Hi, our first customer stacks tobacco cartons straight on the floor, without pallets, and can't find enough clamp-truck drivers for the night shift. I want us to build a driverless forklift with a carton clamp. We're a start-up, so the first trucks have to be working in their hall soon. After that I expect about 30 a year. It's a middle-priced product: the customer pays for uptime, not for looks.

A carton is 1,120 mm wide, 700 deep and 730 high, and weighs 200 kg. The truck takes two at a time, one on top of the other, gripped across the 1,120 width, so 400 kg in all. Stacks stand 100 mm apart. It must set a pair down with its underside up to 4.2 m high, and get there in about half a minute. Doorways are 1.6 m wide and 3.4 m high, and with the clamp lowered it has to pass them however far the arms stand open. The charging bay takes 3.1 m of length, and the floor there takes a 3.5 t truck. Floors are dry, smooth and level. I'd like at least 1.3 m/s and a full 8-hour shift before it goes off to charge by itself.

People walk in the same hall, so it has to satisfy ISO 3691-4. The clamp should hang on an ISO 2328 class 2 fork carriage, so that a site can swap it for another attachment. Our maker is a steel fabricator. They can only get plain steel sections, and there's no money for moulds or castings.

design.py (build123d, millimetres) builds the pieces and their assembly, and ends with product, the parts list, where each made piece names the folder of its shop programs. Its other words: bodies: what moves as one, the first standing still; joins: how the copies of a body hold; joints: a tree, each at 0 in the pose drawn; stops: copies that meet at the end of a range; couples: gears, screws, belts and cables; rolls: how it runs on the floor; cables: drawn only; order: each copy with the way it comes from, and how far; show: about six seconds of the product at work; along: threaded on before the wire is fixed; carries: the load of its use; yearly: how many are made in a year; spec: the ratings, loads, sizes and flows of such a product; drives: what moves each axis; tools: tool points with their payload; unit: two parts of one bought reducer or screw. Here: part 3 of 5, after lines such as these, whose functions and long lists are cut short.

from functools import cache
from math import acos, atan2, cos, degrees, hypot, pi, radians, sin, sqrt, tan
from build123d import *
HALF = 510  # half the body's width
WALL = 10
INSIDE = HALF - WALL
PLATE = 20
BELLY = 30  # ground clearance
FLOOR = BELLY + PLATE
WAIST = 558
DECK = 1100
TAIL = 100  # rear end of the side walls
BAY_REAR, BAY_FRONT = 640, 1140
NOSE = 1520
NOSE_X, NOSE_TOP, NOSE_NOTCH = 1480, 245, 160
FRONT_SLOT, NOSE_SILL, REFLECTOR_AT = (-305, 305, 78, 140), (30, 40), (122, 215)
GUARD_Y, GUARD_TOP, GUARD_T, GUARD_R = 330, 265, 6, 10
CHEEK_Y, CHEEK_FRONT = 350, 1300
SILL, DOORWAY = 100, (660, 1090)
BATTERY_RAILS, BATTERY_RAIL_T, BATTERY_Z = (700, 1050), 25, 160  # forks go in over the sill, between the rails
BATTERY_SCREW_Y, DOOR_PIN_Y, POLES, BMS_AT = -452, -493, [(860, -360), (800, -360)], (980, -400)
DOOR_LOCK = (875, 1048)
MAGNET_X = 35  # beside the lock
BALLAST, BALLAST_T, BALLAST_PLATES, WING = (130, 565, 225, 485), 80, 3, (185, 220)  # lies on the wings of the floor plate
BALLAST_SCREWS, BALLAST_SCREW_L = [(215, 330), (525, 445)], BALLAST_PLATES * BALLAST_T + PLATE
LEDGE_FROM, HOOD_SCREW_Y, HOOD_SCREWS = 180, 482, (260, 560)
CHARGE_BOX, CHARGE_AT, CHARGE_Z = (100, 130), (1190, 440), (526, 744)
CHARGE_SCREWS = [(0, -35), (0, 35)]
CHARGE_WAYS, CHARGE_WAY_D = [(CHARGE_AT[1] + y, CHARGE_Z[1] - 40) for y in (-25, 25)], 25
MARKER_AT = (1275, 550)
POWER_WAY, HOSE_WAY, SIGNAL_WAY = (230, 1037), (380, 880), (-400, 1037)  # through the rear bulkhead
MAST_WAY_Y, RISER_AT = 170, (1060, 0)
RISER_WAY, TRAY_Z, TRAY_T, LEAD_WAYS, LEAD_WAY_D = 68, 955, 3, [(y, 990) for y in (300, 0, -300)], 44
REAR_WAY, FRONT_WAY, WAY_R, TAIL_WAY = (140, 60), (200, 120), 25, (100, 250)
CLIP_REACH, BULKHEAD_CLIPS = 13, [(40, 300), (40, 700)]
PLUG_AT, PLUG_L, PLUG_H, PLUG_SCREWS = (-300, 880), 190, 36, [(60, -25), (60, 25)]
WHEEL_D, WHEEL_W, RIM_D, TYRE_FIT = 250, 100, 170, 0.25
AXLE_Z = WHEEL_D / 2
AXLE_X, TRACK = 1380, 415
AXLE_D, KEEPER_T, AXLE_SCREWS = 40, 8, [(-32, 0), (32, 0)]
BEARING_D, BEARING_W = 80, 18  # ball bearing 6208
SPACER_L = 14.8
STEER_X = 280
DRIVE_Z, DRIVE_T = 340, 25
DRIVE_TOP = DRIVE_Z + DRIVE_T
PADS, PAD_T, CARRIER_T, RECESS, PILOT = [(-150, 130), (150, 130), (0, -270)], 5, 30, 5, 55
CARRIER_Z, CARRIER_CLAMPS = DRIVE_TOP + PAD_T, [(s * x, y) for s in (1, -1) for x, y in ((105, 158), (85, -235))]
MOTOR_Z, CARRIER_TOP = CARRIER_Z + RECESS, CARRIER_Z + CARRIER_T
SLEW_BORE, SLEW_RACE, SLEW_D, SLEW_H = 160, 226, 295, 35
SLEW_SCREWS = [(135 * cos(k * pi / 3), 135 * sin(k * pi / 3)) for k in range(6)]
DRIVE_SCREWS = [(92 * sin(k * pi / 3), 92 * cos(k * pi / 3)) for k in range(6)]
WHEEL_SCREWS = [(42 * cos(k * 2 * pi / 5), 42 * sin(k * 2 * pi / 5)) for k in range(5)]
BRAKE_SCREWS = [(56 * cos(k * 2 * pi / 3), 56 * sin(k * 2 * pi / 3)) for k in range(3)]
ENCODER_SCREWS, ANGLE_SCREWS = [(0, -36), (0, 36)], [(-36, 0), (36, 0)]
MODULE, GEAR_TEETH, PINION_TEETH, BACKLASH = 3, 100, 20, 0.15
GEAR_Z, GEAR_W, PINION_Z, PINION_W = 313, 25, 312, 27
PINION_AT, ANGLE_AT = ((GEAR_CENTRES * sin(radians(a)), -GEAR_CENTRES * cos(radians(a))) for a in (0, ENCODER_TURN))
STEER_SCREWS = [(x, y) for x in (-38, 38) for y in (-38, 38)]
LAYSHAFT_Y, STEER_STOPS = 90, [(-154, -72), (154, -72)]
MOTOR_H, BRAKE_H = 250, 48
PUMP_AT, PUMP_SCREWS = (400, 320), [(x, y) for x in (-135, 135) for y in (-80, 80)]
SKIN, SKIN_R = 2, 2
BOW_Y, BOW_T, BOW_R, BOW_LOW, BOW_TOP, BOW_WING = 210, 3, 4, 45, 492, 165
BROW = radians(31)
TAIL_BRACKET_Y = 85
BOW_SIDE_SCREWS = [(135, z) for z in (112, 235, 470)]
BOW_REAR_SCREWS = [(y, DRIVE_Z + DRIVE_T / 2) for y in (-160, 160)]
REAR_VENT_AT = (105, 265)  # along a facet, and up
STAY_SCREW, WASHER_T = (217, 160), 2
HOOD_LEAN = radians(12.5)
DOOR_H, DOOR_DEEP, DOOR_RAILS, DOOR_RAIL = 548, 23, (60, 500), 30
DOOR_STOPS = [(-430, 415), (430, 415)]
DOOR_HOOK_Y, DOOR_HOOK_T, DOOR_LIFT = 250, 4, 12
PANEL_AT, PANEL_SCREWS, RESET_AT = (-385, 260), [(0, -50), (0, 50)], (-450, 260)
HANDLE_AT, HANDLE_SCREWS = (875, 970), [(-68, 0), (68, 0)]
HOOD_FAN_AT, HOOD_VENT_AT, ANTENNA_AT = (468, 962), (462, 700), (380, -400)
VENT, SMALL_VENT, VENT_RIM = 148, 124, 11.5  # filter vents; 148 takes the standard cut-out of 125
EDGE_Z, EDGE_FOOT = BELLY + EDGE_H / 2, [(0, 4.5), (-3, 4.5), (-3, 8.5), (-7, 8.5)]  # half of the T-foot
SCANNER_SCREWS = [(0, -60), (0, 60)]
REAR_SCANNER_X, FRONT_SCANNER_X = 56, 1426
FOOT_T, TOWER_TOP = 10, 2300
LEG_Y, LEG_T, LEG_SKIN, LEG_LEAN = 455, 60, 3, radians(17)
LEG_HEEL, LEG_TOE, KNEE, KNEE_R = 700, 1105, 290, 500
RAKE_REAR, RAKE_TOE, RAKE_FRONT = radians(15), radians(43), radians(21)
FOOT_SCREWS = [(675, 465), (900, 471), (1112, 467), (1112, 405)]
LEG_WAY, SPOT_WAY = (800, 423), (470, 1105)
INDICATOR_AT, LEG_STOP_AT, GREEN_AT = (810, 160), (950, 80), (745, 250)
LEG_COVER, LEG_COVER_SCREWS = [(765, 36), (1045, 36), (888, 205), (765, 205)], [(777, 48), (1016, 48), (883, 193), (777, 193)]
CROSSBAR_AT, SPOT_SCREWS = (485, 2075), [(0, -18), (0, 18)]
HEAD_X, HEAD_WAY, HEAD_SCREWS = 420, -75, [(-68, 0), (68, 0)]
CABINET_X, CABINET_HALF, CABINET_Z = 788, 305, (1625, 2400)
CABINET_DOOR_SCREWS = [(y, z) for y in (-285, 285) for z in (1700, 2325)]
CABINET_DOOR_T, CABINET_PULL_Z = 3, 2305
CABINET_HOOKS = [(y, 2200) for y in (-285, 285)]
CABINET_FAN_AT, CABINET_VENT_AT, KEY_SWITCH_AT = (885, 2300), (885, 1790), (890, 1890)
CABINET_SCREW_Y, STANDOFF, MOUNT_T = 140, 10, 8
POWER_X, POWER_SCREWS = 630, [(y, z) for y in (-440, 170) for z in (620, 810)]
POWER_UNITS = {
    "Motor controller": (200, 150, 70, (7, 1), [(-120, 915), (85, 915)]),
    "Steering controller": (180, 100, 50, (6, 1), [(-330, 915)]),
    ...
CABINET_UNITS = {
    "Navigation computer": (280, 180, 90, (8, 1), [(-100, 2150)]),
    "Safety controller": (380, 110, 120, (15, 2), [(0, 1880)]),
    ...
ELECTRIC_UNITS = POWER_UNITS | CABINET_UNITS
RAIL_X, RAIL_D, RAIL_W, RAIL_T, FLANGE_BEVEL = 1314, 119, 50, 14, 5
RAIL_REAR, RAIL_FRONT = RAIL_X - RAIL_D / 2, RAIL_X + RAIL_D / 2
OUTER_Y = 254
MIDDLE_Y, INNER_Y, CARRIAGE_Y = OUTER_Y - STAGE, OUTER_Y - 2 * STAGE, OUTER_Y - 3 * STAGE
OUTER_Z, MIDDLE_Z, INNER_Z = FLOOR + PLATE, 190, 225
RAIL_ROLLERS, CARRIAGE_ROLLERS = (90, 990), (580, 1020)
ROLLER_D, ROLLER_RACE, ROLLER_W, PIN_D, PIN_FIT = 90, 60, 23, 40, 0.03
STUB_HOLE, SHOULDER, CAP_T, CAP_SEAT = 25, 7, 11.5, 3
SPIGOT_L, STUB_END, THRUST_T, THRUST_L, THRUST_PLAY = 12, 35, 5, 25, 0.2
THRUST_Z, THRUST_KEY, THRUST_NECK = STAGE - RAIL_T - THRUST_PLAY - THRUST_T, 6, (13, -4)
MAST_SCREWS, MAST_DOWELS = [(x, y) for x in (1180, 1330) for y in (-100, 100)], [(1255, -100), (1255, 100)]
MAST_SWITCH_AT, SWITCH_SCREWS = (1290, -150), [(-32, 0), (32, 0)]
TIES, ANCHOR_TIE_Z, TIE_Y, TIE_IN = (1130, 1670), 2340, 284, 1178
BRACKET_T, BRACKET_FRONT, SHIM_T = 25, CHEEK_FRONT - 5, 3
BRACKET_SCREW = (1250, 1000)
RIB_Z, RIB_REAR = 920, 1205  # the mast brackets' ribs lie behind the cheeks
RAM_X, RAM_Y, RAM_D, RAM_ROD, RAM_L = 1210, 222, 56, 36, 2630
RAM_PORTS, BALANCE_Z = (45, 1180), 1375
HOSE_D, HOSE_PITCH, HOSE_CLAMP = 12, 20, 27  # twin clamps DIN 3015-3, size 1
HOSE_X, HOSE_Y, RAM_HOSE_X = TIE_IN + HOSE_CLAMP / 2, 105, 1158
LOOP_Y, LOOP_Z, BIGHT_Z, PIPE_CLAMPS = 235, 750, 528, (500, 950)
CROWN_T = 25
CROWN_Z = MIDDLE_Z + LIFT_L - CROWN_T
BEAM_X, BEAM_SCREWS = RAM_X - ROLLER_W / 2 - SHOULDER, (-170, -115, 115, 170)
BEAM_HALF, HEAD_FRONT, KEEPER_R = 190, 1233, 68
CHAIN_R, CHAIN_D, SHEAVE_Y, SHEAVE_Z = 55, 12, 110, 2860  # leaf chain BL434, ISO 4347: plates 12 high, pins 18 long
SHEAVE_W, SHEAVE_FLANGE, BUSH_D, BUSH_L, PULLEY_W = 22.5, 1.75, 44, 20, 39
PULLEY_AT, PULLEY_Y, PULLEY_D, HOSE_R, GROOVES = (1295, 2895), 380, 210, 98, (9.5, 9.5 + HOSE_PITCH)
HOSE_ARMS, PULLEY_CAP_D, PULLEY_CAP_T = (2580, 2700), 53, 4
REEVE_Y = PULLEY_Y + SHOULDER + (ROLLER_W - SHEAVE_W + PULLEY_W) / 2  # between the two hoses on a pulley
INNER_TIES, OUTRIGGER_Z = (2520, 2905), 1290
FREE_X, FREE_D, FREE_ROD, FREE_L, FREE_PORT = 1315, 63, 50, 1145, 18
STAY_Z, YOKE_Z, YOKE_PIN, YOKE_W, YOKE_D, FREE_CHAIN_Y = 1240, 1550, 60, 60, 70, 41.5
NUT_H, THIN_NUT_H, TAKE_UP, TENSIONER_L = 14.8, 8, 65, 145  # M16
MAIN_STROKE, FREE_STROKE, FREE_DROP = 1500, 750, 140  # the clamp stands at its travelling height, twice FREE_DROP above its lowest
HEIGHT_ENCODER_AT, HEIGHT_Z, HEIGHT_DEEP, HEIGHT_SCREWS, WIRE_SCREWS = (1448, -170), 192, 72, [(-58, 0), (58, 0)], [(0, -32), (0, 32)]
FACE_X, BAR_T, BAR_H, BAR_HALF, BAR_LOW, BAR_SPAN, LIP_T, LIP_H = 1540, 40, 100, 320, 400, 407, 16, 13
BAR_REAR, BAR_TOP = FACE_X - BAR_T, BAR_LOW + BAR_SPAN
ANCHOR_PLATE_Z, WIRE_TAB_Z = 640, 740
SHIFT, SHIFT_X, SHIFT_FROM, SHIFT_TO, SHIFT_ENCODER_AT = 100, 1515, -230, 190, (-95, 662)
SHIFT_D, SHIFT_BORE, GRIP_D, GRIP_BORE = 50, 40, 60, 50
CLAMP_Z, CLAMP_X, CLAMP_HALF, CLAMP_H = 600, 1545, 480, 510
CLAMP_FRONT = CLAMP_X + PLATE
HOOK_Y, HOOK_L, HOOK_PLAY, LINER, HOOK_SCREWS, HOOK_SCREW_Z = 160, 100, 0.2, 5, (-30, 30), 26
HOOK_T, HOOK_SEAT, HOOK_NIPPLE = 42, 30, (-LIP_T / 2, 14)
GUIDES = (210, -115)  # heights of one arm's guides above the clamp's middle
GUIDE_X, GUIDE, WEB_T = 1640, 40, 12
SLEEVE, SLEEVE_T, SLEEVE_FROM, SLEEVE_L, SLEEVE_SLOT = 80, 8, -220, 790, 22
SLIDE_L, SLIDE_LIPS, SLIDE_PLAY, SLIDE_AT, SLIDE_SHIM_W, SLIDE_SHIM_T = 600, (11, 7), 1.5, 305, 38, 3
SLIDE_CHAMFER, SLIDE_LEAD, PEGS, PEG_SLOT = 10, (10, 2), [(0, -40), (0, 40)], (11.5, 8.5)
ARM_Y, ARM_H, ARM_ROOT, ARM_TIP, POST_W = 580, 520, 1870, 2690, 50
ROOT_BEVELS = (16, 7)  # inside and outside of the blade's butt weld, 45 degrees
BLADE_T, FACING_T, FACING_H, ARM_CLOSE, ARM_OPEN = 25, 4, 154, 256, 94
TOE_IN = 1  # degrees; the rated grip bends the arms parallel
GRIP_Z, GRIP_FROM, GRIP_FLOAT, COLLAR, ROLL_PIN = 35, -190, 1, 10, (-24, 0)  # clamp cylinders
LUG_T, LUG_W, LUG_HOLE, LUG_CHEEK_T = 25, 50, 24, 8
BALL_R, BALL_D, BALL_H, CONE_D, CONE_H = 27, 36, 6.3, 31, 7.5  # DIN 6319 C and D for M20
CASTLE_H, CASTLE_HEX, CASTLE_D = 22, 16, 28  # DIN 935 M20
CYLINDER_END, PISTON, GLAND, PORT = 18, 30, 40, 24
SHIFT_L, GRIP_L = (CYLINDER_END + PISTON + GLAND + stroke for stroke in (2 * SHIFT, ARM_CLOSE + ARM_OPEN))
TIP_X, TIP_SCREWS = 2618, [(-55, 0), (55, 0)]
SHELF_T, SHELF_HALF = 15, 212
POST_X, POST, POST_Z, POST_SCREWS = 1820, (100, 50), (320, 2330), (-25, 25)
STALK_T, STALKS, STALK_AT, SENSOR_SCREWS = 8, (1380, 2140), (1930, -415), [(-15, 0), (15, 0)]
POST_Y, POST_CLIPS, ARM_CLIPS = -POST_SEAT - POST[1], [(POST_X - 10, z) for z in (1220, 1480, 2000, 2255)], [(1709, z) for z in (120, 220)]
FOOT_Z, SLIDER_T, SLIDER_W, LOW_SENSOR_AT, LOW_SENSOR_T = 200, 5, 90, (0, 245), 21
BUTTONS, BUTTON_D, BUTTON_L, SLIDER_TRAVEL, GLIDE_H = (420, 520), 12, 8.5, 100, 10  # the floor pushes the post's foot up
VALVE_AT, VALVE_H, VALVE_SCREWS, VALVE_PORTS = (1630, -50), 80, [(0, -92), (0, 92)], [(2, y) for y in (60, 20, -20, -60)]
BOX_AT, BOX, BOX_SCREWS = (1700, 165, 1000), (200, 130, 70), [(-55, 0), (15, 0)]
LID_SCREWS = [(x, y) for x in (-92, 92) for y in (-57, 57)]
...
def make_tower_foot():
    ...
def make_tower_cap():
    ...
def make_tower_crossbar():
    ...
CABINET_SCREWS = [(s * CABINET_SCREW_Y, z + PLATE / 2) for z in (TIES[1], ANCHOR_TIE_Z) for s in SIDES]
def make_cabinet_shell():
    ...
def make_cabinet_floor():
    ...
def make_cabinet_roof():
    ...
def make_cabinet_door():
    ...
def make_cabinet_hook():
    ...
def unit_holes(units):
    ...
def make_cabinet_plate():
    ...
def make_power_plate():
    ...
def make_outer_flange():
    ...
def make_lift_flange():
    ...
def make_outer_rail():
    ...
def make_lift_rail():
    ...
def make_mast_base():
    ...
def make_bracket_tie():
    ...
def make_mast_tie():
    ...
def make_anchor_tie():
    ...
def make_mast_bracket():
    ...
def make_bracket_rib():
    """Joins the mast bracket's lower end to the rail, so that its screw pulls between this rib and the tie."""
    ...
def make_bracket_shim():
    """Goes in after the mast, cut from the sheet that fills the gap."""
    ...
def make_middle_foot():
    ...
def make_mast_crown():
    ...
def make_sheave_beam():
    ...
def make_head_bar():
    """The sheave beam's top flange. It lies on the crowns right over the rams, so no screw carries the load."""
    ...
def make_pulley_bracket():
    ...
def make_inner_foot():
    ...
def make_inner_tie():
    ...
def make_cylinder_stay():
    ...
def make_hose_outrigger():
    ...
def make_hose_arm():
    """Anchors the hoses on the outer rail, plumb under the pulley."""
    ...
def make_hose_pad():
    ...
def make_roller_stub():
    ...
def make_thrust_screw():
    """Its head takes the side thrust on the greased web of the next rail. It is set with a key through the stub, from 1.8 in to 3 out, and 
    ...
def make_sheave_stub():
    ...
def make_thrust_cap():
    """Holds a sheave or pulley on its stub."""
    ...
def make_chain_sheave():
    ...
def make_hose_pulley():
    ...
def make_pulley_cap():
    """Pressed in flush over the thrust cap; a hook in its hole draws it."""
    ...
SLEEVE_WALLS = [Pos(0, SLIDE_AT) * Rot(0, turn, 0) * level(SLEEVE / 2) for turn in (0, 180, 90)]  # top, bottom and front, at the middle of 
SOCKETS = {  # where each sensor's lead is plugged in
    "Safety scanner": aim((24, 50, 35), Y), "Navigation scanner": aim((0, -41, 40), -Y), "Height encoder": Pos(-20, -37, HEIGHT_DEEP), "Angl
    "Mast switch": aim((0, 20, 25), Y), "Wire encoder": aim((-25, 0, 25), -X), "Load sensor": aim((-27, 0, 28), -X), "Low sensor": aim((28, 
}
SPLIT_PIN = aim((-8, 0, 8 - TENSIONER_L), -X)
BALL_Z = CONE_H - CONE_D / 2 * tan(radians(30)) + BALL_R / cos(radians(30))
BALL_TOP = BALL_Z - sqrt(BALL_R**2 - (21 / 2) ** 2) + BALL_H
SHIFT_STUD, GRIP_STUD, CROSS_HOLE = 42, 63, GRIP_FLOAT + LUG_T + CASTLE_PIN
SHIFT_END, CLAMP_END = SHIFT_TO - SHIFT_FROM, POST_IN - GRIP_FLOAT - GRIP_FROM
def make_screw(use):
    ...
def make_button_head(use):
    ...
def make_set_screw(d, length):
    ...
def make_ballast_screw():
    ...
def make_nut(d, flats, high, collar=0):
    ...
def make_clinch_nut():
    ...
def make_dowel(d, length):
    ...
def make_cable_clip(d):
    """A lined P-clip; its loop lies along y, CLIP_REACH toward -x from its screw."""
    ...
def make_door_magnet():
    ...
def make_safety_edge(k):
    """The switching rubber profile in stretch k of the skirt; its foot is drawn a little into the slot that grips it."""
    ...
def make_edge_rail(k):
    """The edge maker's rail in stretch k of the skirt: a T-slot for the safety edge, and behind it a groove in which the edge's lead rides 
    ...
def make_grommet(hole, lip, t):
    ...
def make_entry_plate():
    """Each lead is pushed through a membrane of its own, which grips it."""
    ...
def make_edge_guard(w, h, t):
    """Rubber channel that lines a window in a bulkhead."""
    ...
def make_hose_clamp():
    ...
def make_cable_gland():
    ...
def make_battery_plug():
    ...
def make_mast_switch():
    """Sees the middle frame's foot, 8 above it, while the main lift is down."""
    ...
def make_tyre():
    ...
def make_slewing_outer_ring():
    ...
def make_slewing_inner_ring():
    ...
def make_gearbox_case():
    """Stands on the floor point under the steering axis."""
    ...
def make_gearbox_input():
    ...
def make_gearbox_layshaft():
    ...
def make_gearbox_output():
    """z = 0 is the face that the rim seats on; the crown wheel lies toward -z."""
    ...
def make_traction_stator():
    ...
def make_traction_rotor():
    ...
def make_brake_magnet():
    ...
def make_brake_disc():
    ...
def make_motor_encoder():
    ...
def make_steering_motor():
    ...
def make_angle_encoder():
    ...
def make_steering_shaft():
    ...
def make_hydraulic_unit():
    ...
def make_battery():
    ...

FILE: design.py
def make_unit(name):
    """A boxed electric unit on a base with two ears, with a keyed socket for each lead."""
    w, h, deep, *_ = ELECTRIC_UNITS[name]
    with BuildPart() as part:
        block(-w / 2, w / 2, -h / 2, h / 2, 0, 8, 4)
        block(18 - w / 2, w / 2 - 18, -h / 2, h / 2, 8, deep - 10, 6)
        with BuildSketch(Plane.XY.offset(deep - 10)):
            with Locations(*sockets(name)):
                Rectangle(21, 21)
                Polygon((-9, -9), (9, -9), (9, 9), (-5, 9), (-9, 5), align=None, mode=CUT)
        extrude(amount=10)
        bore(6.6, 0, 8, ears(w))
    return part.part


def make_safety_scanner():
    with BuildPart() as part:
        block(-20, 20, -68, 68, 0, 6, 5)
        block(-48, 48, -50, 50, 0, 44, 14)
        turned([(0, 44), (70, 44), (86, 76), (86, 80), (0, 80)])
        bore(5.5, 0, 6, SCANNER_SCREWS)
        socket(SOCKETS["Safety scanner"])
    return part.part


def make_navigation_scanner():
    with BuildPart() as part:
        block(-76, 76, -20, 20, 0, 8, 6)
        block(-56, 56, -53, 53, 0, 62, 25)
        block(-16, 16, -53, -41, 22, 58, mode=CUT)
        turned([(0, 62), (100, 62), (100, 80), (78, 84), (88, 128), (80, 136), (0, 136)])
        bore(6.6, 0, 8, HEAD_SCREWS)
        socket(SOCKETS["Navigation scanner"])
    return part.part


def make_spot_lamp():
    with BuildPart() as part:
        block(-20, 20, -28, 28, 0, 30, 4)
        boss(70, 55, [aim((15, 0, 58), -X)])
        bore(6, 0, 14, SPOT_SCREWS)
    return part.part


def panel_device(head, deep):
    """head: its outline (diameter, z) in front of the panel; a threaded stem of 22 goes through it."""
    with BuildPart() as part:
        turned([(0, -deep), (20, -deep), (20, -13), (22, -13), (22, 0), *head, (0, head[-1][1])])
    return part.part


def make_emergency_stop_button():
    return panel_device([(29.5, 0), (29.5, 11), (22, 11), (22, 20), (40, 22), (40, 39, 7)], 40)


def make_indicator_lamp():
    return panel_device([(72, 0), (72, 10), (62, 48, 20)], 25)


def make_status_lamp():
    return panel_device([(50, 0), (50, 8), (44, 30, 15)], 25)


def make_reset_button():
    return panel_device([(29.5, 0), (29.5, 10), (22, 10), (22, 13)], 40)


def make_key_switch():
    with BuildPart() as part:
        add(panel_device([(36, 0), (36, 10)], 40))
        block(-4, 4, -17, 17, 10, 28, 2)
    return part.part


def make_antenna():
    return panel_device([(80, 0), (76, 24, 8)], 20)


def make_marker_lamp():
    with BuildPart() as part:
        turned([(0, -20), (12, -20), (12, 0), (34, 0), (30, 22, 10), (0, 22)])
    return part.part


def make_reflector():
    with BuildPart() as part:
        block(-25, 25, -17.5, 17.5, 0, 5, 4)
        chamfer(part.edges().group_by(Axis.Z)[-1], 1)
    return part.part


def make_vent(size, deep):
    """A louvred filter grille; deep is what stands behind the panel, with the fan where there is one."""
    with BuildPart() as part:
        half, neck = size / 2, size / 2 - VENT_RIM - 0.5
        block(-half, half, -half, half, 0, 10, 5)
        block(-neck, neck, -neck, neck, -deep, 0, 4)
        with Locations((0, 0, 9)), GridLocations(0, 11, 1, int(2 * neck / 11)):
            Box(2 * neck - 4, 6, 12, mode=CUT)
        block(3 - neck, neck - 3, 3 - neck, neck - 3, -deep, 4, 2, CUT)
        bore(4, 0, 9, vent_screws(size))
    return part.part


def make_filter_fan():
    with BuildPart() as part:
        add(make_vent(VENT, 55))
        disc(50, -55, -20)
        with Locations((0, 0, -52)), PolarLocations(41, 4):
            Box(40, 6, 6)
    return part.part


def make_door_handle():
    with BuildPart() as part:
        block(-75, 75, -22, 22, 0, 10, 6)
        block(-60, 60, -17, 17, -22, 0, 4)
        block(-57, 57, -14, 14, -19, 10, 3, CUT)
        bore(4, 0, 9, HANDLE_SCREWS)
    return part.part


def make_control_panel():
    with BuildPart() as part:
        block(-24, 24, -58, 58, 0, 10, 5)
        block(-17, 17, -41, 41, -25, 0, 2)
        block(-17, 17, 0, 42, 9, 10, 2, CUT)
        disc(12, 10, 12, [(x, y) for x in (-9, 9) for y in (-15, -33)])
        bore(4, 0, 9, PANEL_SCREWS)
    return part.part


def make_charging_contact():
    with BuildPart() as part:
        block(-30, 35, -52, 52, -205, 0, 6)
        for s in SIDES:
            block(-20, 25, s * 10, s * 42, -215, -205, 3)
        bore(6, -16, 0, CHARGE_SCREWS)
    return part.part


def make_wire_encoder():
    with BuildPart() as part:
        block(-12, 12, -40, 40, 0, 4, 4)
        block(-25, 25, -25, 25, 0, 40, 8)
        bore(5.5, 0, 4, WIRE_SCREWS)
        socket(SOCKETS["Wire encoder"])
    return part.part


def make_lift_barrel():
    with BuildPart() as part:
        turned([(0, -15), (STUB_HOLE - 0.3, -15), (STUB_HOLE - 0.3, 0), (RAM_D, 0), (RAM_D, RAM_L - 3), (RAM_D - 6, RAM_L), (RAM_ROD + 0.1, RAM_L),
                (RAM_ROD + 0.1, RAM_L - MAIN_STROKE - 150), (0, RAM_L - MAIN_STROKE - 150)])
        drilled(HOSE_D, 12, [aim((-RAM_D / 2, 0, z), -X) for z in RAM_PORTS])  # ports G 1/4
    return part.part


def make_lift_rod():
    with BuildPart() as part:
        top = CROWN_Z - OUTER_Z
        disc(RAM_ROD, RAM_L - MAIN_STROKE - 150, top)
        bore(16, top - 28, top)
    return part.part


def make_free_lift_barrel():
    with BuildPart() as part:
        turned([(0, 32), (16, 32), (16, 0), (FREE_D, 0), (FREE_D, FREE_L - 2), (FREE_D - 4, FREE_L), (FREE_ROD + 0.1, FREE_L), (FREE_ROD + 0.1, 90), (0, 90)])
        drilled(HOSE_D, 12, [aim((FREE_D / 2, 0, FREE_PORT), X)])  # port G 1/4
    return part.part


def make_free_lift_rod():
    with BuildPart() as part:
        disc(FREE_ROD, 90 + FREE_DROP, YOKE_Z - INNER_Z)
        disc(16, YOKE_Z - INNER_Z, YOKE_Z - INNER_Z + 20)
    return part.part


def cylinder_barrel(outside, inside, rod, length, stud, stud_l):
    with BuildPart() as part:
        disc(outside, 0, length)
        disc(stud, -stud_l, 0)
        boss(19, outside / 2 + 8, [aim((0, 0, z), X) for z in (PORT, length - 2 * PORT)])  # ports G 1/4
        bore(inside, CYLINDER_END, length - GLAND)
        bore(rod + 0.1, CYLINDER_END, length)
        drilled(6, 16, [aim((outside / 2 + 8, 0, z), X) for z in (PORT, length - 2 * PORT)])
    return part.part


def cylinder_rod(piston, rod, start, end, stud, stud_l):
    with BuildPart() as part:
        disc(piston - 0.1, start, start + PISTON)
        disc(rod, start, end)
        disc(rod + 10, end - COLLAR, end)
        disc(stud, end, end + stud_l)
    return part.part


def make_clamp_barrel():
    with BuildPart() as part:
        add(cylinder_barrel(GRIP_D, GRIP_BORE, 25, GRIP_L, 20, COLLAR + GRIP_STUD))
        disc(35, -COLLAR, 0)
        disc(8, -COLLAR - 12, 0, [ROLL_PIN])
        drilled(4, 20, [aim((10, 0, -COLLAR - CROSS_HOLE), X)])
    return part.part


def make_clamp_rod():
    with BuildPart() as part:
        add(cylinder_rod(GRIP_BORE, 25, CYLINDER_END + ARM_CLOSE, CLAMP_END, 20, GRIP_STUD))
        drilled(4, 20, [aim((10, 0, CLAMP_END + CROSS_HOLE), X)])
    return part.part


def make_conical_seat():
    with BuildPart() as part:
        turned([(23.2, 0), (BALL_D, 0), (BALL_D, CONE_H), (CONE_D, CONE_H), (23.2, CONE_H - (CONE_D - 23.2) / 2 * tan(radians(30)))])
    return part.part


def make_spherical_washer():
    """Drawn as it lies in a conical seat that stands on z = 0."""
    with BuildPart() as part:
        with Locations(level(BALL_Z)):
            Sphere(BALL_R)
        turned([(21, 0), (BALL_D, 0), (BALL_D, BALL_TOP), (21, BALL_TOP)], Mode.INTERSECT)
    return part.part


def make_castle_nut():
    with BuildPart() as part:
        add(make_nut(20, CASTLE_D + 2, CASTLE_HEX, CASTLE_H - CASTLE_HEX))
        with Locations(*[level(CASTLE_H) * Rot(0, 0, turn) for turn in (0, 60, 120)]):
            Box(2 * CASTLE_D, 4.5, 2 * (CASTLE_H - CASTLE_HEX), mode=CUT)
    return part.part


def make_chain_anchor():
    with BuildPart() as part:
        block(-11, 11, -12, 12, 0, 45, 3)
        disc(16, -42, 0)
    return part.part


def make_chain_tensioner():
    """The long anchor at the fixed end of each chain."""
    with BuildPart() as part:
        add(make_chain_anchor())
        disc(16, -TENSIONER_L, 0)
        drilled(4, 16, [SPLIT_PIN])
    return part.part


def make_valve_block():
    with BuildPart() as part:
        block(-20, 20, -102, 102, 0, 12, 4)
        block(-45, 45, -80, 80, 0, VALVE_H, 3)
        disc(30, VALVE_H, VALVE_H + 40, [(-28, 31 * k) for k in range(-2, 3)])  # coils
        disc(19, VALVE_H, VALVE_H + 15, VALVE_PORTS)
        disc(20, VALVE_H, VALVE_H + 35, [(32, 40 * k) for k in (-1, 0, 1)])  # pressure sensors
        bore(9, 0, 12, VALVE_SCREWS)
    return part.part


def make_load_sensor():
    with BuildPart() as part:
        block(-27, 27, -20, 20, 0, 50, 4)
        boss(26, 6, [aim((27, 0, 28), X)])
        bore(4, 0, 10, SENSOR_SCREWS)
        socket(SOCKETS["Load sensor"])
    return part.part


def make_low_sensor():
    with BuildPart() as part:
        block(-27, 40, -25, 25, 0, LOW_SENSOR_T, 4)
        boss(18, 3, [aim((40, 0, LOW_SENSOR_T / 2), X)])
        bore(4.5, 0, LOW_SENSOR_T, SENSOR_SCREWS)
        socket(SOCKETS["Low sensor"])
    return part.part


def make_tip_sensor():
    with BuildPart() as part:
        block(-70, 70, -45, 45, 0, 30, 6)
        chamfer(part.edges().group_by(Axis.Z)[-1], 3)
        drilled(18, 4, [aim((70, y, 14), X) for y in (-20, 20)])  # lenses
        bore(6.6, 0, 30, TIP_SCREWS)
        bore(11, 22, 30, TIP_SCREWS)
    return part.part


def make_junction_box():
    with BuildPart() as part:
        w, h, deep = BOX[0] / 2, BOX[1] / 2, BOX[2]
        block(-w, w, -h, h, 0, deep, 8)
        glands = [aim((x, -h, 22), -Y) for x in GLANDS]
        boss(15, 12, glands)
        boss(22, 16, [aim((-w, 0, 22), -X)])
        block(3 - w, w - 3, 3 - h, h - 3, 3, deep, 5, CUT)
        disc(13, 3, deep, LID_SCREWS)
        disc(7, 3, BOARD_Z, BOARD_SCREWS)
        disc(12, 3, 8, BOX_SCREWS)
        drilled(6.5, 16, [g * Pos(0, 0, 12) for g in glands])
        drilled(HOSE_D, 20, [aim((-w - 16, 0, 22), -X)])
        bore(4, deep - 14, deep, LID_SCREWS)
        bore(3, 4, BOARD_Z, BOARD_SCREWS)
        bore(5, 0, 7, BOX_SCREWS)
    return part.part


def make_junction_box_lid():
    with BuildPart() as part:
        w, h = BOX[0] / 2, BOX[1] / 2
        block(-w, w, -h, h, 0, 20, 8)
        block(3 - w, w - 3, 3 - h, h - 3, 0, 17, 5, CUT)
        disc(13, 0, 17, LID_SCREWS)
        bore(4.5, 0, 20, LID_SCREWS)
    return part.part


# Where the groups lie

STEER = Pos(STEER_X, 0, 0)
MOTOR, CARRIER = STEER * level(MOTOR_Z), STEER * level(CARRIER_TOP)
STEERING_MOTOR, ANGLE_ENCODER = at(CARRIER, (PINION_AT, ANGLE_AT))
PINIONS = [p * Rot(0, 0, 180 / PINION_TEETH) for p in at(STEER, (PINION_AT, ANGLE_AT), PINION_Z)]
RIM = aim((STEER_X, WHEEL_W / 2, AXLE_Z), -Y)
WHEELS = [aim((AXLE_X, s * TRACK, AXLE_Z), s * Y) for s in SIDES]
AXLES = [aim((AXLE_X, s * GUARD_Y, AXLE_Z), s * Y) for s in SIDES]
BEARINGS = [w * Pos(0, 0, z) for w in WHEELS for z in (-WHEEL_W / 2, WHEEL_W / 2 - BEARING_W)]
SCANNERS = [Pos(REAR_SCANNER_X, 0, FLOOR) * Rot(0, 0, 180), Pos(FRONT_SCANNER_X, 0, FLOOR)]
HOOD_EDGE = aim((TAIL, 0, WAIST), Vector(-cos(HOOD_LEAN), 0, sin(HOOD_LEAN)))
REAR_DOOR = HOOD_EDGE * Pos(0, 1, DOOR_DEEP + SKIN)
RIGHT_FACE = side(-HALF)

VENTS = [aim((x, y, z), Y) for (x, z), y in ((HOOD_VENT_AT, HALF), (CABINET_VENT_AT, CABINET_HALF))]
FANS = [aim((x, -y, z), -Y) for (x, z), y in ((HOOD_FAN_AT, HALF), (CABINET_FAN_AT, CABINET_HALF))]
REAR_VENTS = [facet(s, *REAR_VENT_AT) for s in SIDES]
PANEL, HANDLES = REAR_DOOR * Pos(*PANEL_AT), [RIGHT_FACE * Pos(*HANDLE_AT), aim((CABINET_X - CABINET_DOOR_T, 0, CABINET_PULL_Z), -X)]
FITTINGS = [*[(p, vent_screws(VENT), SKIN) for p in VENTS + FANS], *[(p, vent_screws(SMALL_VENT), BOW_T) for p in REAR_VENTS], (PANEL, PANEL_SCREWS, SKIN),
            (HANDLES[0], HANDLE_SCREWS, SKIN), (HANDLES[1], HANDLE_SCREWS, CABINET_DOOR_T)]
COVER_SCREWS = [*[aim((x, s * HALF, z), s * Y) for s in SIDES for x, z in BOW_SIDE_SCREWS], *at(across(0), BOW_REAR_SCREWS, under=True), *[facet(s, *STAY_SCREW) for s in SIDES]]
DOOR_SCREWS = at(REAR_DOOR, [(0, y) for y in DOOR_RAILS]) + at(RIGHT_FACE, [DOOR_LOCK])
EDGES = [Location(), level(2 * EDGE_Z) * OVER]  # the right safety edges are the left ones turned over
LEGS = [Pos(0, s * LEG_Y, DECK + FOOT_T) * Rot(90 + s * degrees(LEG_LEAN), 0, 0) for s in SIDES]


def in_legs(depth):
    """A skin of each leg, depth under its outer face."""
    return [LEGS[0] * Pos(0, 0, depth), LEGS[1] * Pos(0, 0, -depth - LEG_SKIN)]


def on_legs(point, inner=False):
    """On the outer or inner face of each leg, pointing away from it."""
    return [at(leg, [point], s * LEG_T * inner, (s > 0) != inner)[0] for s, leg in zip(SIDES, LEGS)]


STOPS = at(REAR_DOOR, DOOR_STOPS) + on_legs(LEG_STOP_AT)
INDICATORS, STATUS_LAMPS = on_legs(INDICATOR_AT), on_legs(GREEN_AT, True)
RESET, KEY_SWITCH, ANTENNA = REAR_DOOR * Pos(*RESET_AT), side(-CABINET_HALF) * Pos(*KEY_SWITCH_AT), Pos(*ANTENNA_AT, DECK)
PANEL_NUTS = [p * Pos(0, 0, -t - 6) for t, places in ((SKIN, [*STOPS[:2], RESET, KEY_SWITCH, ANTENNA]), (LEG_SKIN, STOPS[2:] + INDICATORS + STATUS_LAMPS)) for p in places]
CROSSBAR, TOWER_CAP = Pos(CROSSBAR_AT[0], 0, CROSSBAR_AT[1]), Pos(HEAD_X, 0, TOWER_TOP)
MOUNT_X = BAY_FRONT - SKIN - STANDOFF - MOUNT_T
UNITS = {name: [aim((x, y, z), -X) for y, z in unit[-1]] for x, units in ((POWER_X, POWER_UNITS), (MOUNT_X, CABINET_UNITS)) for name, unit in units.items()}
ROLLERS = [aim((RAIL_X, s * y, foot + z), s * Y) for y, foot, heights in ((MIDDLE_Y, MIDDLE_Z, RAIL_ROLLERS), (INNER_Y, INNER_Z, RAIL_ROLLERS), (CARRIAGE_Y, 0, CARRIAGE_ROLLERS))
           for s in SIDES for z in heights]
MAIN_SHEAVES = [aim((BEAM_X, s * SHEAVE_Y, SHEAVE_Z), X) for s in SIDES]
PULLEYS = [aim((PULLEY_AT[0], s * PULLEY_Y, PULLEY_AT[1]), s * Y) for s in SIDES]
HOSE_CLAMPS = [aim((TIE_IN, s * HOSE_Y, z + PLATE / 2), X) for z in (*TIES, ANCHOR_TIE_Z) for s in SIDES]
HOSE_CLAMPS += [aim((PULLEY_AT[0] + x + HOSE_CLAMP / 2, s * REEVE_Y, z + SHELF_T / 2), -X) for x, z in (*[(-HOSE_R, z) for z in HOSE_ARMS], (HOSE_R, OUTRIGGER_Z)) for s in SIDES]
HOSE_PADS = [aim((RAIL_FRONT + PLATE, INNER_Y - RAIL_W / 2, z), X) for z in PIPE_CLAMPS] + [aim((BAR_REAR - PLATE, s * LOOP_Y, LOOP_Z), -X) for s in SIDES]
HOSE_CLAMPS += HOSE_PADS
RAMS, MAST_SWITCH = [Pos(RAM_X, s * RAM_Y, OUTER_Z) * Rot(0, 0, s * 45) for s in SIDES], Pos(*MAST_SWITCH_AT, OUTER_Z)
STUBS = MAIN_SHEAVES + PULLEYS
ON_STUB = Pos(0, 0, SHOULDER + (ROLLER_W - SHEAVE_W) / 2)
PIN_ENDS = [aim((FREE_X, 0, YOKE_Z + YOKE_PIN), s * Y) for s in SIDES]
SHEAVES = [p * ON_STUB for p in MAIN_SHEAVES] + [p * Pos(0, 0, FREE_CHAIN_Y - SHEAVE_W / 2) for p in PIN_ENDS]
CHAIN_KEEPERS = [p * Pos(0, KEEPER_R, z) for places, z in ((MAIN_SHEAVES, -PLATE), (PIN_ENDS, 4)) for p in places]
ANCHORS = at(level(INNER_Z), mirrored([(RAM_X, SHEAVE_Y - CHAIN_R)])) + at(level(ANCHOR_PLATE_Z + PLATE), mirrored([(FREE_X + CHAIN_R, FREE_CHAIN_Y)]))
TENSIONER_SEATS = at(level(ANCHOR_TIE_Z + PLATE), mirrored([(RAM_X, SHEAVE_Y + CHAIN_R)])) + at(level(STAY_Z + PLATE), mirrored([(FREE_X - CHAIN_R, FREE_CHAIN_Y)]))
TENSIONERS = [p * level(NUT_H + TAKE_UP) for p in TENSIONER_SEATS]
HOOKS = [Pos(FACE_X, s * HOOK_Y, BAR_TOP) for s in SIDES] + [Pos(FACE_X, s * HOOK_Y, BAR_LOW - HOOK_PLAY) * OVER for s in SIDES]
SHIFTER = aim((SHIFT_X, SHIFT_FROM, CLAMP_Z), Y)
ARMS = [level(CLAMP_Z), level(CLAMP_Z) * OVER]  # the right arm is the left one turned over
ROOT_FACE = Pos(ARM_ROOT, ARM_Y - BLADE_T + ROOT_BEVELS[0])
BLADES = [arm * ROOT_FACE * Rot(0, 0, -TOE_IN) * ROOT_FACE.inverse() for arm in ARMS]
GUIDEWAYS = [arm * Pos(GUIDE_X, 0, z) for arm in ARMS for z in GUIDES]
SLEEVES = [g * Pos(0, SLEEVE_FROM) for g in GUIDEWAYS]
SLIDES = [sleeve * Pos(0, SLIDE_AT) * Rot(turn, 0, 0) for sleeve in SLEEVES for turn in (0, 180)]
SLIDE_SHIMS = [sleeve * wall * level(-SLEEVE_T - SLIDE_SHIM_T) for sleeve in SLEEVES for wall in SLEEVE_WALLS]
SLIDE_PEGS = [peg for sleeve in SLEEVES for wall in SLEEVE_WALLS for peg in at(sleeve * wall, PEGS)]
NIPPLES = [hook * Pos(*HOOK_NIPPLE, HOOK_T) for hook in HOOKS] + [sleeve * SLEEVE_WALLS[2] for sleeve in SLEEVES]
GRIPPERS = [arm * Pos(GUIDE_X, GRIP_FROM, GRIP_Z) * Rot(-90, 0, 0) for arm in ARMS]
LUGS = [g * level(-COLLAR - GRIP_FLOAT - LUG_T) for g in GRIPPERS]
# Both ends of a clamp cylinder pull through a ball seat; each nut is run up, backed off until the stud has GRIP_FLOAT of end play, and pinned.
BALL_SEATS = [lug * OVER for lug in LUGS] + [g * level(CLAMP_END + GRIP_FLOAT + LUG_T) for g in GRIPPERS]
HEIGHT_ENCODER, PLUG = aim((NOSE_X, HEIGHT_ENCODER_AT[1], HEIGHT_Z), -X), across(BAY_REAR + PLATE) * Pos(*PLUG_AT)
WIRE_ENCODERS = [arm * across(CLAMP_FRONT) * Pos(*ARM_ENCODER_AT) for arm in ARMS] + [aim((CLAMP_X, *SHIFT_ENCODER_AT), -X)]
TIPS = [blade * aim((TIP_X, ARM_Y, 0), Y) for blade in BLADES]
SENSORS, LOW_SENSOR = [Pos(*STALK_AT, z) for z in STALKS], side(POST_Y - SLIDER_T) * Pos(POST_X, 0) * Pos(*LOW_SENSOR_AT)
GUIDE_BUTTONS = at(side(POST_Y), [(POST_X, z) for z in BUTTONS])
CABLE_CLIPS = at(across(BAY_FRONT), [(-y, z) for y, z in BULKHEAD_CLIPS]) + at(side(POST_Y), POST_CLIPS)
LEAD_CLIPS = at(across(BAY_FRONT), BULKHEAD_CLIPS) + [arm * aim((x, ARM_Y, s * z), Y) for s, arm in zip(SIDES, ARMS) for x, z in ARM_CLIPS]
JUNCTION = aim(BOX_AT, X)


def copies(piece, places):
    return [place * piece for place in places]


def screws(use, places):
    return copies(make_screw(use), places)


def rails(y, z):
    return [Pos(RAIL_X, y, z) * Rot(0, 0, 180), Pos(RAIL_X, -y, z)]


def flanges(y, z):
    """Front and rear flange of the left rail, then of the right one."""
    return [Pos(s * (RAIL_D - RAIL_T) / 2, 0) * place * Pos(0, RAIL_T) for place in rails(y, z) for s in SIDES]


if __name__ == "__main__":
    assembly = Compound(children=[
        level(BELLY) * make_floor_plate(),  # Floor plate-1
        side(HALF) * make_left_wall(),  # Left wall-1
        side(-INSIDE) * make_right_wall(),  # Right wall-1
        across(BAY_REAR) * make_rear_bulkhead(),  # Rear bulkhead-1
        across(BAY_FRONT - WALL) * make_front_bulkhead(),  # Front bulkhead-1
        level(DECK - WALL) * make_deck(),  # Deck-1
        Pos(*RISER_AT, DECK) * make_cable_riser(),  # Cable riser-1
        level(TRAY_Z) * make_cable_tray(),  # Cable tray-1
        level(DRIVE_Z) * make_drive_plate(),  # Drive plate-1
        *copies(make_axle_plate(), [p * Pos(AXLE_X, AXLE_Z) for y in (GUARD_Y + PLATE, INSIDE) for p in sides(y, PLATE)]),  # Axle plate
        *copies(make_wheel_guard(), sides(INSIDE, INSIDE - GUARD_Y)),  # Wheel guard
        *copies(make_cheek(), sides(CHEEK_Y + PLATE, PLATE)),  # Cheek
        across(NOSE_X) * make_nose_plate(),  # Nose plate-1
        side(GUARD_Y) * Pos(NOSE - NOSE_SILL[0] / 2, BELLY + NOSE_SILL[1] / 2) * make_nose_sill(),  # Nose sill-1
        across(NOSE_X + WALL) * Pos(*REFLECTOR_AT) * make_reflector(),  # Reflector-1
        *copies(make_steering_stop(), at(STEER, STEER_STOPS, DRIVE_Z)),  # Steering stop
        *copies(make_carrier_pad(), at(STEER, PADS, DRIVE_TOP)),  # Carrier pad
        *copies(make_edge_guard(*REAR_WAY, PLATE), at(across(BAY_REAR), (POWER_WAY, HOSE_WAY, SIGNAL_WAY))),  # Rear bulkhead grommet
        *copies(make_edge_guard(*FRONT_WAY, WALL), at(across(BAY_FRONT - WALL), [(s * MAST_WAY_Y, HOSE_WAY[1]) for s in SIDES])),  # Front bulkhead grommet
        *copies(make_grommet(30, 33, DRIVE_T), at(level(DRIVE_Z), mirrored([TAIL_WAY]))),  # Scanner grommet
        *copies(make_grommet(LEAD_WAY_D, 48, WALL), at(level(DECK - WALL), mirrored([LEG_WAY])) + at(across(BAY_FRONT - WALL), LEAD_WAYS)),  # Deck grommet
        Pos(*RISER_AT, DECK - WALL) * make_grommet(RISER_WAY, 72, WALL),  # Grommet-1
        *copies(make_grommet(CHARGE_WAY_D, 28, WALL + 4), at(across(BAY_FRONT - WALL), CHARGE_WAYS)),  # Charge grommet
        *copies(make_cable_clip(10), CABLE_CLIPS),  # Cable clip
        *copies(make_cable_clip(6), LEAD_CLIPS),  # Lead clip
        *copies(make_button_head("Clip screw"), [p * level(1.8) for p in CABLE_CLIPS + LEAD_CLIPS]),  # Clip screw
        *copies(make_battery_rail(), [across(x - BATTERY_RAIL_T / 2) for x in BATTERY_RAILS]),  # Battery rail
        *copies(make_hood_ledge(), [Pos(0, s * HOOD_SCREW_Y, WAIST) for s in SIDES]),  # Hood ledge
        RIGHT_FACE * Pos(*DOOR_LOCK, -SKIN - DOOR_DEEP - WALL) * make_lock_lug(),  # Lock lug-1
        DOOR_SCREWS[2] * Pos(MAGNET_X, 0, -SKIN - DOOR_DEEP) * make_door_magnet(),  # Door magnet-1
        Pos(*CHARGE_AT, CHARGE_Z[0]) * make_charge_box(),  # Charge box-1
        Pos(*CHARGE_AT, CHARGE_Z[1]) * make_charge_box_cap(),  # Charge box cap-1
        Pos(*CHARGE_AT, CHARGE_Z[1]) * make_charging_contact(),  # Charging contact-1
        *screws("Contact screw", at(Pos(*CHARGE_AT, CHARGE_Z[1]), CHARGE_SCREWS, 4)),  # Contact screw
        *copies(make_marker_lamp(), [aim((MARKER_AT[0], s * (CHEEK_Y + PLATE), MARKER_AT[1]), s * Y) for s in SIDES]),  # Marker lamp
        *copies(make_ballast_plate(), [p for k in range(BALLAST_PLATES) for p in levels(FLOOR + k * BALLAST_T, BALLAST_T)]),  # Ballast plate
        *copies(make_ballast_screw(), at(level(FLOOR + BALLAST_PLATES * BALLAST_T), mirrored(BALLAST_SCREWS))),  # Ballast screw

        *copies(make_wheel_hub(), WHEELS),  # Wheel hub
        *copies(make_tyre(), [*WHEELS, RIM * Pos(0, 0, WHEEL_W / 2)]),  # Tyre
        *copies(spacer(BEARING_D, 54.06, BEARING_W), BEARINGS),  # Wheel bearing outer ring
        *copies(spacer(54, AXLE_D, BEARING_W), BEARINGS),  # Wheel bearing inner ring
        *copies(make_bearing_spacer(), [w * Pos(0, 0, BEARING_W - WHEEL_W / 2) for w in WHEELS]),  # Bearing spacer
        *copies(make_wheel_spacer(), [w * Pos(0, 0, z) for w in WHEELS for z in (-WHEEL_W / 2 - SPACER_L, WHEEL_W / 2)]),  # Wheel spacer
        *copies(make_wheel_axle(), AXLES),  # Wheel axle
        *copies(make_axle_keeper(), [a * level(-KEEPER_T) for a in AXLES]),  # Axle keeper
        *screws("Axle screw", [p for a in AXLES for p in at(a, [*AXLE_SCREWS, (0, 0)], -KEEPER_T, True)]),  # Axle screw

        MOTOR * Pos(0, 0, -SLEW_H) * make_slewing_outer_ring(),  # Slewing outer ring-1
        MOTOR * Pos(0, 0, -SLEW_H) * make_slewing_inner_ring(),  # Slewing inner ring-1
        *screws("Slewing screw", at(CARRIER, SLEW_SCREWS)),  # Slewing screw
        STEER * level(CARRIER_Z) * make_drive_carrier(),  # Drive carrier-1
        *screws("Carrier screw", at(CARRIER, PADS)),  # Carrier screw
        STEER * level(GEAR_Z) * make_steering_gear(),  # Steering gear-1
        STEER * make_gearbox_case(),  # Gearbox case-1
        STEER * make_gearbox_input(),  # Gearbox input-1
        STEER * Pos(0, LAYSHAFT_Y) * make_gearbox_layshaft(),  # Gearbox layshaft-1
        RIM * make_gearbox_output(),  # Gearbox output-1
        RIM * make_drive_rim(),  # Drive rim-1
        *screws("Wheel screw", at(RIM, WHEEL_SCREWS, 15)),  # Wheel screw
        MOTOR * make_traction_stator(),  # Traction stator-1
        MOTOR * make_traction_rotor(),  # Traction rotor-1
        *screws("Drive screw", at(MOTOR, DRIVE_SCREWS, 12)),  # Drive screw
        MOTOR * level(MOTOR_H) * make_brake_magnet(),  # Brake magnet-1
        MOTOR * level(MOTOR_H + 0.2) * make_brake_disc(),  # Brake disc-1
        *screws("Brake screw", at(MOTOR, BRAKE_SCREWS, MOTOR_H + BRAKE_H)),  # Brake screw
        MOTOR * level(MOTOR_H + BRAKE_H) * make_motor_encoder(),  # Motor encoder-1
        *screws("Encoder screw", at(MOTOR, ENCODER_SCREWS, MOTOR_H + BRAKE_H + 3) + at(ANGLE_ENCODER, ANGLE_SCREWS, 3)),  # Encoder screw
        STEERING_MOTOR * make_steering_motor(),  # Steering motor-1
        *screws("Steering screw", at(STEERING_MOTOR, STEER_SCREWS, 12)),  # Steering screw
        PINIONS[0] * make_steering_shaft(),  # Steering shaft-1
        ANGLE_ENCODER * make_angle_encoder(),  # Angle encoder-1
        PINIONS[1] * make_steering_shaft(),  # Angle encoder shaft-1
        *copies(make_steering_pinion(), PINIONS),  # Steering pinion
        *copies(spacer(25, 6.4, 2), [p * level(-2) for p in PINIONS]),  # Pinion washer
        *screws("Pinion screw", [p * level(-2) * OVER for p in PINIONS]),  # Pinion screw

        Pos(*PUMP_AT, DRIVE_TOP) * make_hydraulic_unit(),  # Hydraulic unit-1
        *screws("Pump screw", at(Pos(*PUMP_AT, DRIVE_TOP), PUMP_SCREWS, 8)),  # Pump screw
        level(BATTERY_Z) * make_battery(),  # Battery-1
        *screws("Battery screw", [Pos(x, BATTERY_SCREW_Y, BATTERY_Z + 10) for x in BATTERY_RAILS]),  # Battery screw
        PLUG * make_battery_plug(),  # Battery plug-1
        *screws("Plug screw", at(PLUG, PLUG_SCREWS, PLUG_H)),  # Plug screw
        across(POWER_X) * make_power_plate(),  # Power plate-1
        *screws("Power plate screw", at(across(POWER_X), POWER_SCREWS, under=True)),  # Power plate screw
        *copies(make_unit("Motor controller"), UNITS["Motor controller"]),  # Motor controller
        *copies(make_unit("Steering controller"), UNITS["Steering controller"]),  # Steering controller
        *copies(make_unit("Fuse holder"), UNITS["Fuse holder"]),  # Fuse holder
        *copies(make_unit("Main contactor"), UNITS["Main contactor"]),  # Main contactor
        *copies(make_unit("Fuse block"), UNITS["Fuse block"]),  # Fuse block
        *copies(make_unit("Key relay"), UNITS["Key relay"]),  # Key relay
        *copies(make_unit("Precharge unit"), UNITS["Precharge unit"]),  # Precharge unit
        *copies(make_unit("Converter"), UNITS["Converter"]),  # Converter
        *copies(make_unit("Socket block"), UNITS["Socket block"]),  # Socket block
        *copies(make_unit("Navigation computer"), UNITS["Navigation computer"]),  # Navigation computer
        *copies(make_unit("Safety controller"), UNITS["Safety controller"]),  # Safety controller
        *copies(make_unit("Radio"), UNITS["Radio"]),  # Radio
        *copies(make_unit("Distributor"), UNITS["Distributor"]),  # Distributor
        *copies(make_unit("Valve relay"), UNITS["Valve relay"]),  # Valve relay
        *copies(make_unit("Terminal block"), UNITS["Terminal block"]),  # Terminal block
        *screws("Unit screw", at(across(POWER_X), unit_holes(POWER_UNITS), -8, True) + at(across(MOUNT_X), unit_holes(CABINET_UNITS), -8, True)),  # Unit screw
        *copies(make_safety_scanner(), SCANNERS),  # Safety scanner
        *screws("Scanner screw", [p for s in SCANNERS for p in at(s, SCANNER_SCREWS, 6)]),  # Scanner screw

        Location() * make_rear_cover(),  # Rear cover-1
        Location() * make_tail_strip(),  # Tail strip-1
        level(BOW_TOP) * Rot(0, -degrees(BROW), 0) * make_rear_brow(),  # Rear brow-1
        level(BOW_LOW) * make_scanner_shelf(),  # Scanner shelf-1
        *copies(make_tail_bracket(), sides(TAIL_BRACKET_Y, WALL)),  # Tail bracket
        *copies(make_corner_stay(), [facet(s, STAY_SCREW[0], 0) * Pos(-SHELF_T / 2, 0, -BOW_T) * Rot(0, 90, 0) for s in SIDES]),  # Corner stay
        *copies(make_clinch_nut(), [aim((x, s * (INSIDE - BOW_T), z), -s * Y) for s in SIDES for x, z in BOW_SIDE_SCREWS] + at(across(CABINET_X + SKIN), CABINET_DOOR_SCREWS)),  # Clinch nut
        *copies(spacer(24, 8.4, WASHER_T), COVER_SCREWS + DOOR_SCREWS),  # Cover washer
        *screws("Cover screw", [p * level(WASHER_T) for p in COVER_SCREWS]),  # Cover screw
        Location() * make_hood(),  # Hood-1
        *screws("Hood screw", at(level(WAIST + SKIN), mirrored([(x, HOOD_SCREW_Y) for x in HOOD_SCREWS]))),  # Hood screw
        *copies(make_door_rail(), [REAR_DOOR * Pos(SKIN - HALF, y, -SKIN - DOOR_DEEP - DOOR_RAIL / 2) * Rot(0, 90, 0) for y in DOOR_RAILS]),  # Door rail
        *copies(make_door_boss(), [p * level(-SKIN) * OVER for p in DOOR_SCREWS]),  # Door boss
        REAR_DOOR * Pos(0, DOOR_H / 2) * make_rear_door(),  # Rear door-1
        *copies(make_door_hook(), [REAR_DOOR * Pos(s * DOOR_HOOK_Y, DOOR_RAILS[1] + DOOR_RAIL / 2, -SKIN) * Rot(0, 90, 0) for s in SIDES]),  # Door hook
        RIGHT_FACE * Pos(sum(DOORWAY) / 2, (DECK + SILL) / 2) * make_battery_door(),  # Battery door-1
        *screws("Door screw", [p * level(WASHER_T) for p in DOOR_SCREWS]),  # Door screw
        *copies(make_dowel(6, 24), [Pos(x, DOOR_PIN_Y, SILL - 14) for x in BATTERY_RAILS]),  # Door pin
        *copies(make_door_handle(), HANDLES),  # Door handle
        PANEL * make_control_panel(),  # Control panel-1
        *copies(make_vent(VENT, 18), VENTS),  # Outlet filter
        *copies(make_filter_fan(), FANS),  # Filter fan
        *copies(make_vent(SMALL_VENT, 14), REAR_VENTS),  # Rear vent
        *screws("Fitting screw", [p for place, points, t in FITTINGS for p in at(place, points, -t, True)]),  # Fitting screw
        *copies(make_emergency_stop_button(), STOPS),  # Emergency stop button
        RESET * make_reset_button(),  # Reset button-1
        KEY_SWITCH * make_key_switch(),  # Key switch-1
        ANTENNA * make_antenna(),  # Antenna-1
        *copies(make_indicator_lamp(), INDICATORS),  # Indicator lamp
        *copies(make_status_lamp(), STATUS_LAMPS),  # Status lamp
        *copies(spacer(29, 22, 6), PANEL_NUTS),  # Fixing ring
        skirt_place(0) * make_left_skirt(),  # Left skirt-1
        skirt_place(1) * make_left_corner_skirt(),  # Left corner skirt-1
        skirt_place(2) * make_rear_skirt(),  # Rear skirt-1
        skirt_place(3) * make_right_corner_skirt(),  # Right corner skirt-1
        skirt_place(4) * make_right_skirt(),  # Right skirt-1
        *screws("Skirt screw", [p * level(WALL) for k in (0, 4) for p in SKIRT_HOLES[k]]),  # Skirt screw
        *screws("Tail screw", [p * level(BOW_T) for k in (1, 2, 3) for p in SKIRT_HOLES[k]]),  # Tail screw
        *copies(make_edge_rail(0), [p * skirt_place(0) for p in EDGES]),  # Side edge rail
        *copies(make_edge_rail(1), [p * skirt_place(1) for p in EDGES]),  # Corner edge rail
        skirt_place(2) * make_edge_rail(2),  # Rear edge rail-1
        *copies(make_button_head("Edge screw"), sum(EDGE_HOLES, [])),  # Edge screw
        *copies(make_safety_edge(0), [p * skirt_place(0) for p in EDGES]),  # Side safety edge
        *copies(make_safety_edge(1), [p * skirt_place(1) for p in EDGES]),  # Corner safety edge
        skirt_place(2) * make_safety_edge(2),  # Rear safety edge-1

        *copies(make_tower_foot(), levels(DECK, FOOT_T)),  # Tower foot
        *screws("Tower screw", at(level(DECK + FOOT_T), mirrored(FOOT_SCREWS))),  # Tower screw
        *copies(make_leg_outer_skin(), in_legs(0)),  # Leg outer skin
        *copies(make_leg_inner_skin(), in_legs(LEG_T - LEG_SKIN)),  # Leg inner skin
        *copies(make_leg_cover(), in_legs(LEG_T)),  # Leg cover
        *copies(make_button_head("Leg cover screw"), [on_legs(p, True)[k] * level(LEG_SKIN) for k in (0, 1) for p in LEG_COVER_SCREWS]),  # Leg cover screw
        *copies(make_leg_rear_strip(), [leg * Pos(LEG_HEEL, 0) * Rot(0, 0, 90 + degrees(RAKE_REAR)) * Rot(s * 90, 0, 0) * level(LEG_SKIN * min(s, 0)) for s, leg in zip(SIDES, LEGS)]),  # Leg rear strip
        LEGS[0] * make_left_leg_strip(),  # Left leg strip-1
        LEGS[1] * make_right_leg_strip(),  # Right leg strip-1
        in_legs(LEG_T - LEG_SKIN)[0] * Pos(*SPOT_WAY) * make_grommet(20, 23, LEG_SKIN),  # Lamp grommet-1
        CROSSBAR * make_tower_crossbar(),  # Tower crossbar-1
        CROSSBAR * level(20) * make_spot_lamp(),  # Spot lamp-1
        *screws("Spot screw", at(CROSSBAR, SPOT_SCREWS, 17, True)),  # Spot screw
        TOWER_CAP * make_tower_cap(),  # Tower cap-1
        TOWER_CAP * Pos(0, HEAD_WAY) * make_grommet(20, 23, FOOT_T),  # Head grommet-1
        TOWER_CAP * level(FOOT_T) * make_navigation_scanner(),  # Navigation scanner-1
        *screws("Head screw", at(TOWER_CAP, HEAD_SCREWS, FOOT_T + 8)),  # Head screw

        Location() * make_cabinet_shell(),  # Cabinet shell-1
        level(CABINET_Z[0]) * make_cabinet_floor(),  # Cabinet floor-1
        level(CABINET_Z[1] - SKIN) * make_cabinet_roof(),  # Cabinet roof-1
        Pos(*RISER_AT, CABINET_Z[0]) * make_entry_plate(),  # Entry plate-1
        Pos(*RISER_AT, CABINET_Z[1]) * make_cable_gland(),  # Cable gland-1
        Pos(*RISER_AT, CABINET_Z[1] - SKIN) * OVER * make_nut(20, 24, 4),  # Gland nut-1
        across(CABINET_X - CABINET_DOOR_T) * make_cabinet_door(),  # Cabinet door-1
        *copies(make_cabinet_hook(), [side(y) * Pos(CABINET_X, z) for y, z in CABINET_HOOKS]),  # Cabinet hook
        *screws("Cabinet door screw", at(across(CABINET_X - CABINET_DOOR_T), CABINET_DOOR_SCREWS, under=True)),  # Cabinet door screw
        across(MOUNT_X) * make_cabinet_plate(),  # Cabinet plate-1
        *copies(spacer(22, 10.5, STANDOFF), at(across(MOUNT_X), CABINET_SCREWS, MOUNT_T)),  # Spacer sleeve
        *screws("Cabinet screw", at(across(MOUNT_X), CABINET_SCREWS, under=True)),  # Cabinet screw

        level(FLOOR) * make_mast_base(),  # Mast base-1
        *screws("Mast foot screw", at(level(OUTER_Z), MAST_SCREWS)),  # Mast foot screw
        *copies(make_dowel(12, 36), at(level(BELLY + 2), MAST_DOWELS)),  # Mast dowel
        MAST_SWITCH * make_mast_switch(),  # Mast switch-1
        *screws("Switch screw", at(MAST_SWITCH, SWITCH_SCREWS, 4)),  # Switch screw
        *copies(make_outer_rail(), rails(OUTER_Y, OUTER_Z)),  # Outer rail
        *copies(make_outer_flange(), flanges(OUTER_Y, OUTER_Z)),  # Outer flange
        level(TIES[0]) * make_bracket_tie(),  # Bracket tie-1
        level(TIES[1]) * make_mast_tie(),  # Mast tie-1
        level(ANCHOR_TIE_Z) * make_anchor_tie(),  # Anchor tie-1
        *copies(make_mast_bracket(), sides(CHEEK_Y - SHIM_T, BRACKET_T)),  # Mast bracket
        *copies(make_bracket_rib(), levels(RIB_Z, PLATE)),  # Bracket rib
        *copies(make_bracket_shim(), [p * Pos(*BRACKET_SCREW) for p in sides(CHEEK_Y, SHIM_T)]),  # Bracket shim
        *screws("Mast bracket screw", [aim((BRACKET_SCREW[0], s * (CHEEK_Y + PLATE), BRACKET_SCREW[1]), s * Y) for s in SIDES]),  # Mast bracket screw
        *copies(make_lift_barrel(), RAMS),  # Lift barrel
        *copies(make_lift_rod(), RAMS),  # Lift rod
        *screws("Ram screw", [aim((RAM_X, s * (RAM_Y + RAM_D / 2 + SCREWS["Ram screw"][1]), ANCHOR_TIE_Z + PLATE / 2), s * Y) for s in SIDES]),  # Ram screw
        *screws("Rod screw", [Pos(RAM_X, s * RAM_Y, CROWN_Z + 2 * CROWN_T) for s in SIDES]),  # Rod screw
        Pos(FREE_X, 0, INNER_Z - PLATE) * OVER * make_screw("Barrel screw"),  # Barrel screw-1
        *copies(make_lift_rail(), rails(MIDDLE_Y, MIDDLE_Z) + rails(INNER_Y, INNER_Z)),  # Lift rail
        *copies(make_lift_flange(), flanges(MIDDLE_Y, MIDDLE_Z) + flanges(INNER_Y, INNER_Z)),  # Lift flange
        level(MIDDLE_Z - PLATE) * make_middle_foot(),  # Middle foot-1
        *copies(make_mast_crown(), levels(CROWN_Z, CROWN_T)),  # Mast crown
        across(BEAM_X - PLATE) * make_sheave_beam(),  # Sheave beam-1
        level(CROWN_Z + CROWN_T) * make_head_bar(),  # Head bar-1
        *screws("Beam screw", [aim((BEAM_X - PLATE, y, CROWN_Z + CROWN_T / 2), -X) for y in BEAM_SCREWS]),  # Beam screw
        *copies(make_pulley_bracket(), sides(PULLEY_Y, SHELF_T)),  # Pulley bracket
        *copies(make_hose_pulley(), [p * ON_STUB for p in PULLEYS]),  # Hose pulley
        *copies(make_pulley_cap(), [p * ON_STUB * level(PULLEY_W - PULLEY_CAP_T) for p in PULLEYS]),  # Pulley cap
        level(INNER_Z - PLATE) * make_inner_foot(),  # Inner foot-1
        *copies(make_inner_tie(), [across(RAIL_REAR - SHELF_T) * Pos(0, z) for z in INNER_TIES]),  # Inner tie
        level(STAY_Z) * make_cylinder_stay(),  # Cylinder stay-1
        *copies(make_hose_outrigger(), levels(OUTRIGGER_Z, SHELF_T)),  # Hose outrigger
        *copies(make_hose_arm(), [p for z in HOSE_ARMS for p in levels(z, SHELF_T)]),  # Hose arm
        *copies(make_hose_pad(), HOSE_PADS),  # Hose pad
        *copies(make_hose_clamp(), HOSE_CLAMPS),  # Hose clamp
        *screws("Hose screw", [p * level(HOSE_CLAMP) for p in HOSE_CLAMPS]),  # Hose screw
        *copies(make_roller_stub(), ROLLERS),  # Roller stub
        *copies(spacer(ROLLER_D, ROLLER_RACE + 0.06, ROLLER_W), [p * level(SHOULDER) for p in ROLLERS]),  # Mast roller
        *copies(spacer(ROLLER_RACE, PIN_D, ROLLER_W), [p * level(SHOULDER) for p in ROLLERS]),  # Mast roller inner ring
        *copies(make_thrust_screw(), [p * level(THRUST_Z) for p in ROLLERS]),  # Thrust screw
        *copies(make_set_screw(16, 16), [p * level(THRUST_Z - THRUST_L - 16) * OVER for p in ROLLERS]),  # Lock screw
        *copies(make_sheave_stub(), STUBS),  # Sheave stub
        *copies(make_thrust_cap(), [p * level(SHOULDER + ROLLER_W) for p in STUBS]),  # Thrust cap
        *screws("Cap screw", [p * level(SHOULDER + ROLLER_W + CAP_SEAT) for p in STUBS]),  # Cap screw
        *copies(make_chain_sheave(), SHEAVES),  # Chain sheave
        *copies(spacer(BUSH_D, PIN_D + 0.03, BUSH_L), [p * level((SHEAVE_W - BUSH_L) / 2) for p in SHEAVES]),  # Sheave bush
        *copies(make_chain_anchor(), ANCHORS),  # Chain anchor
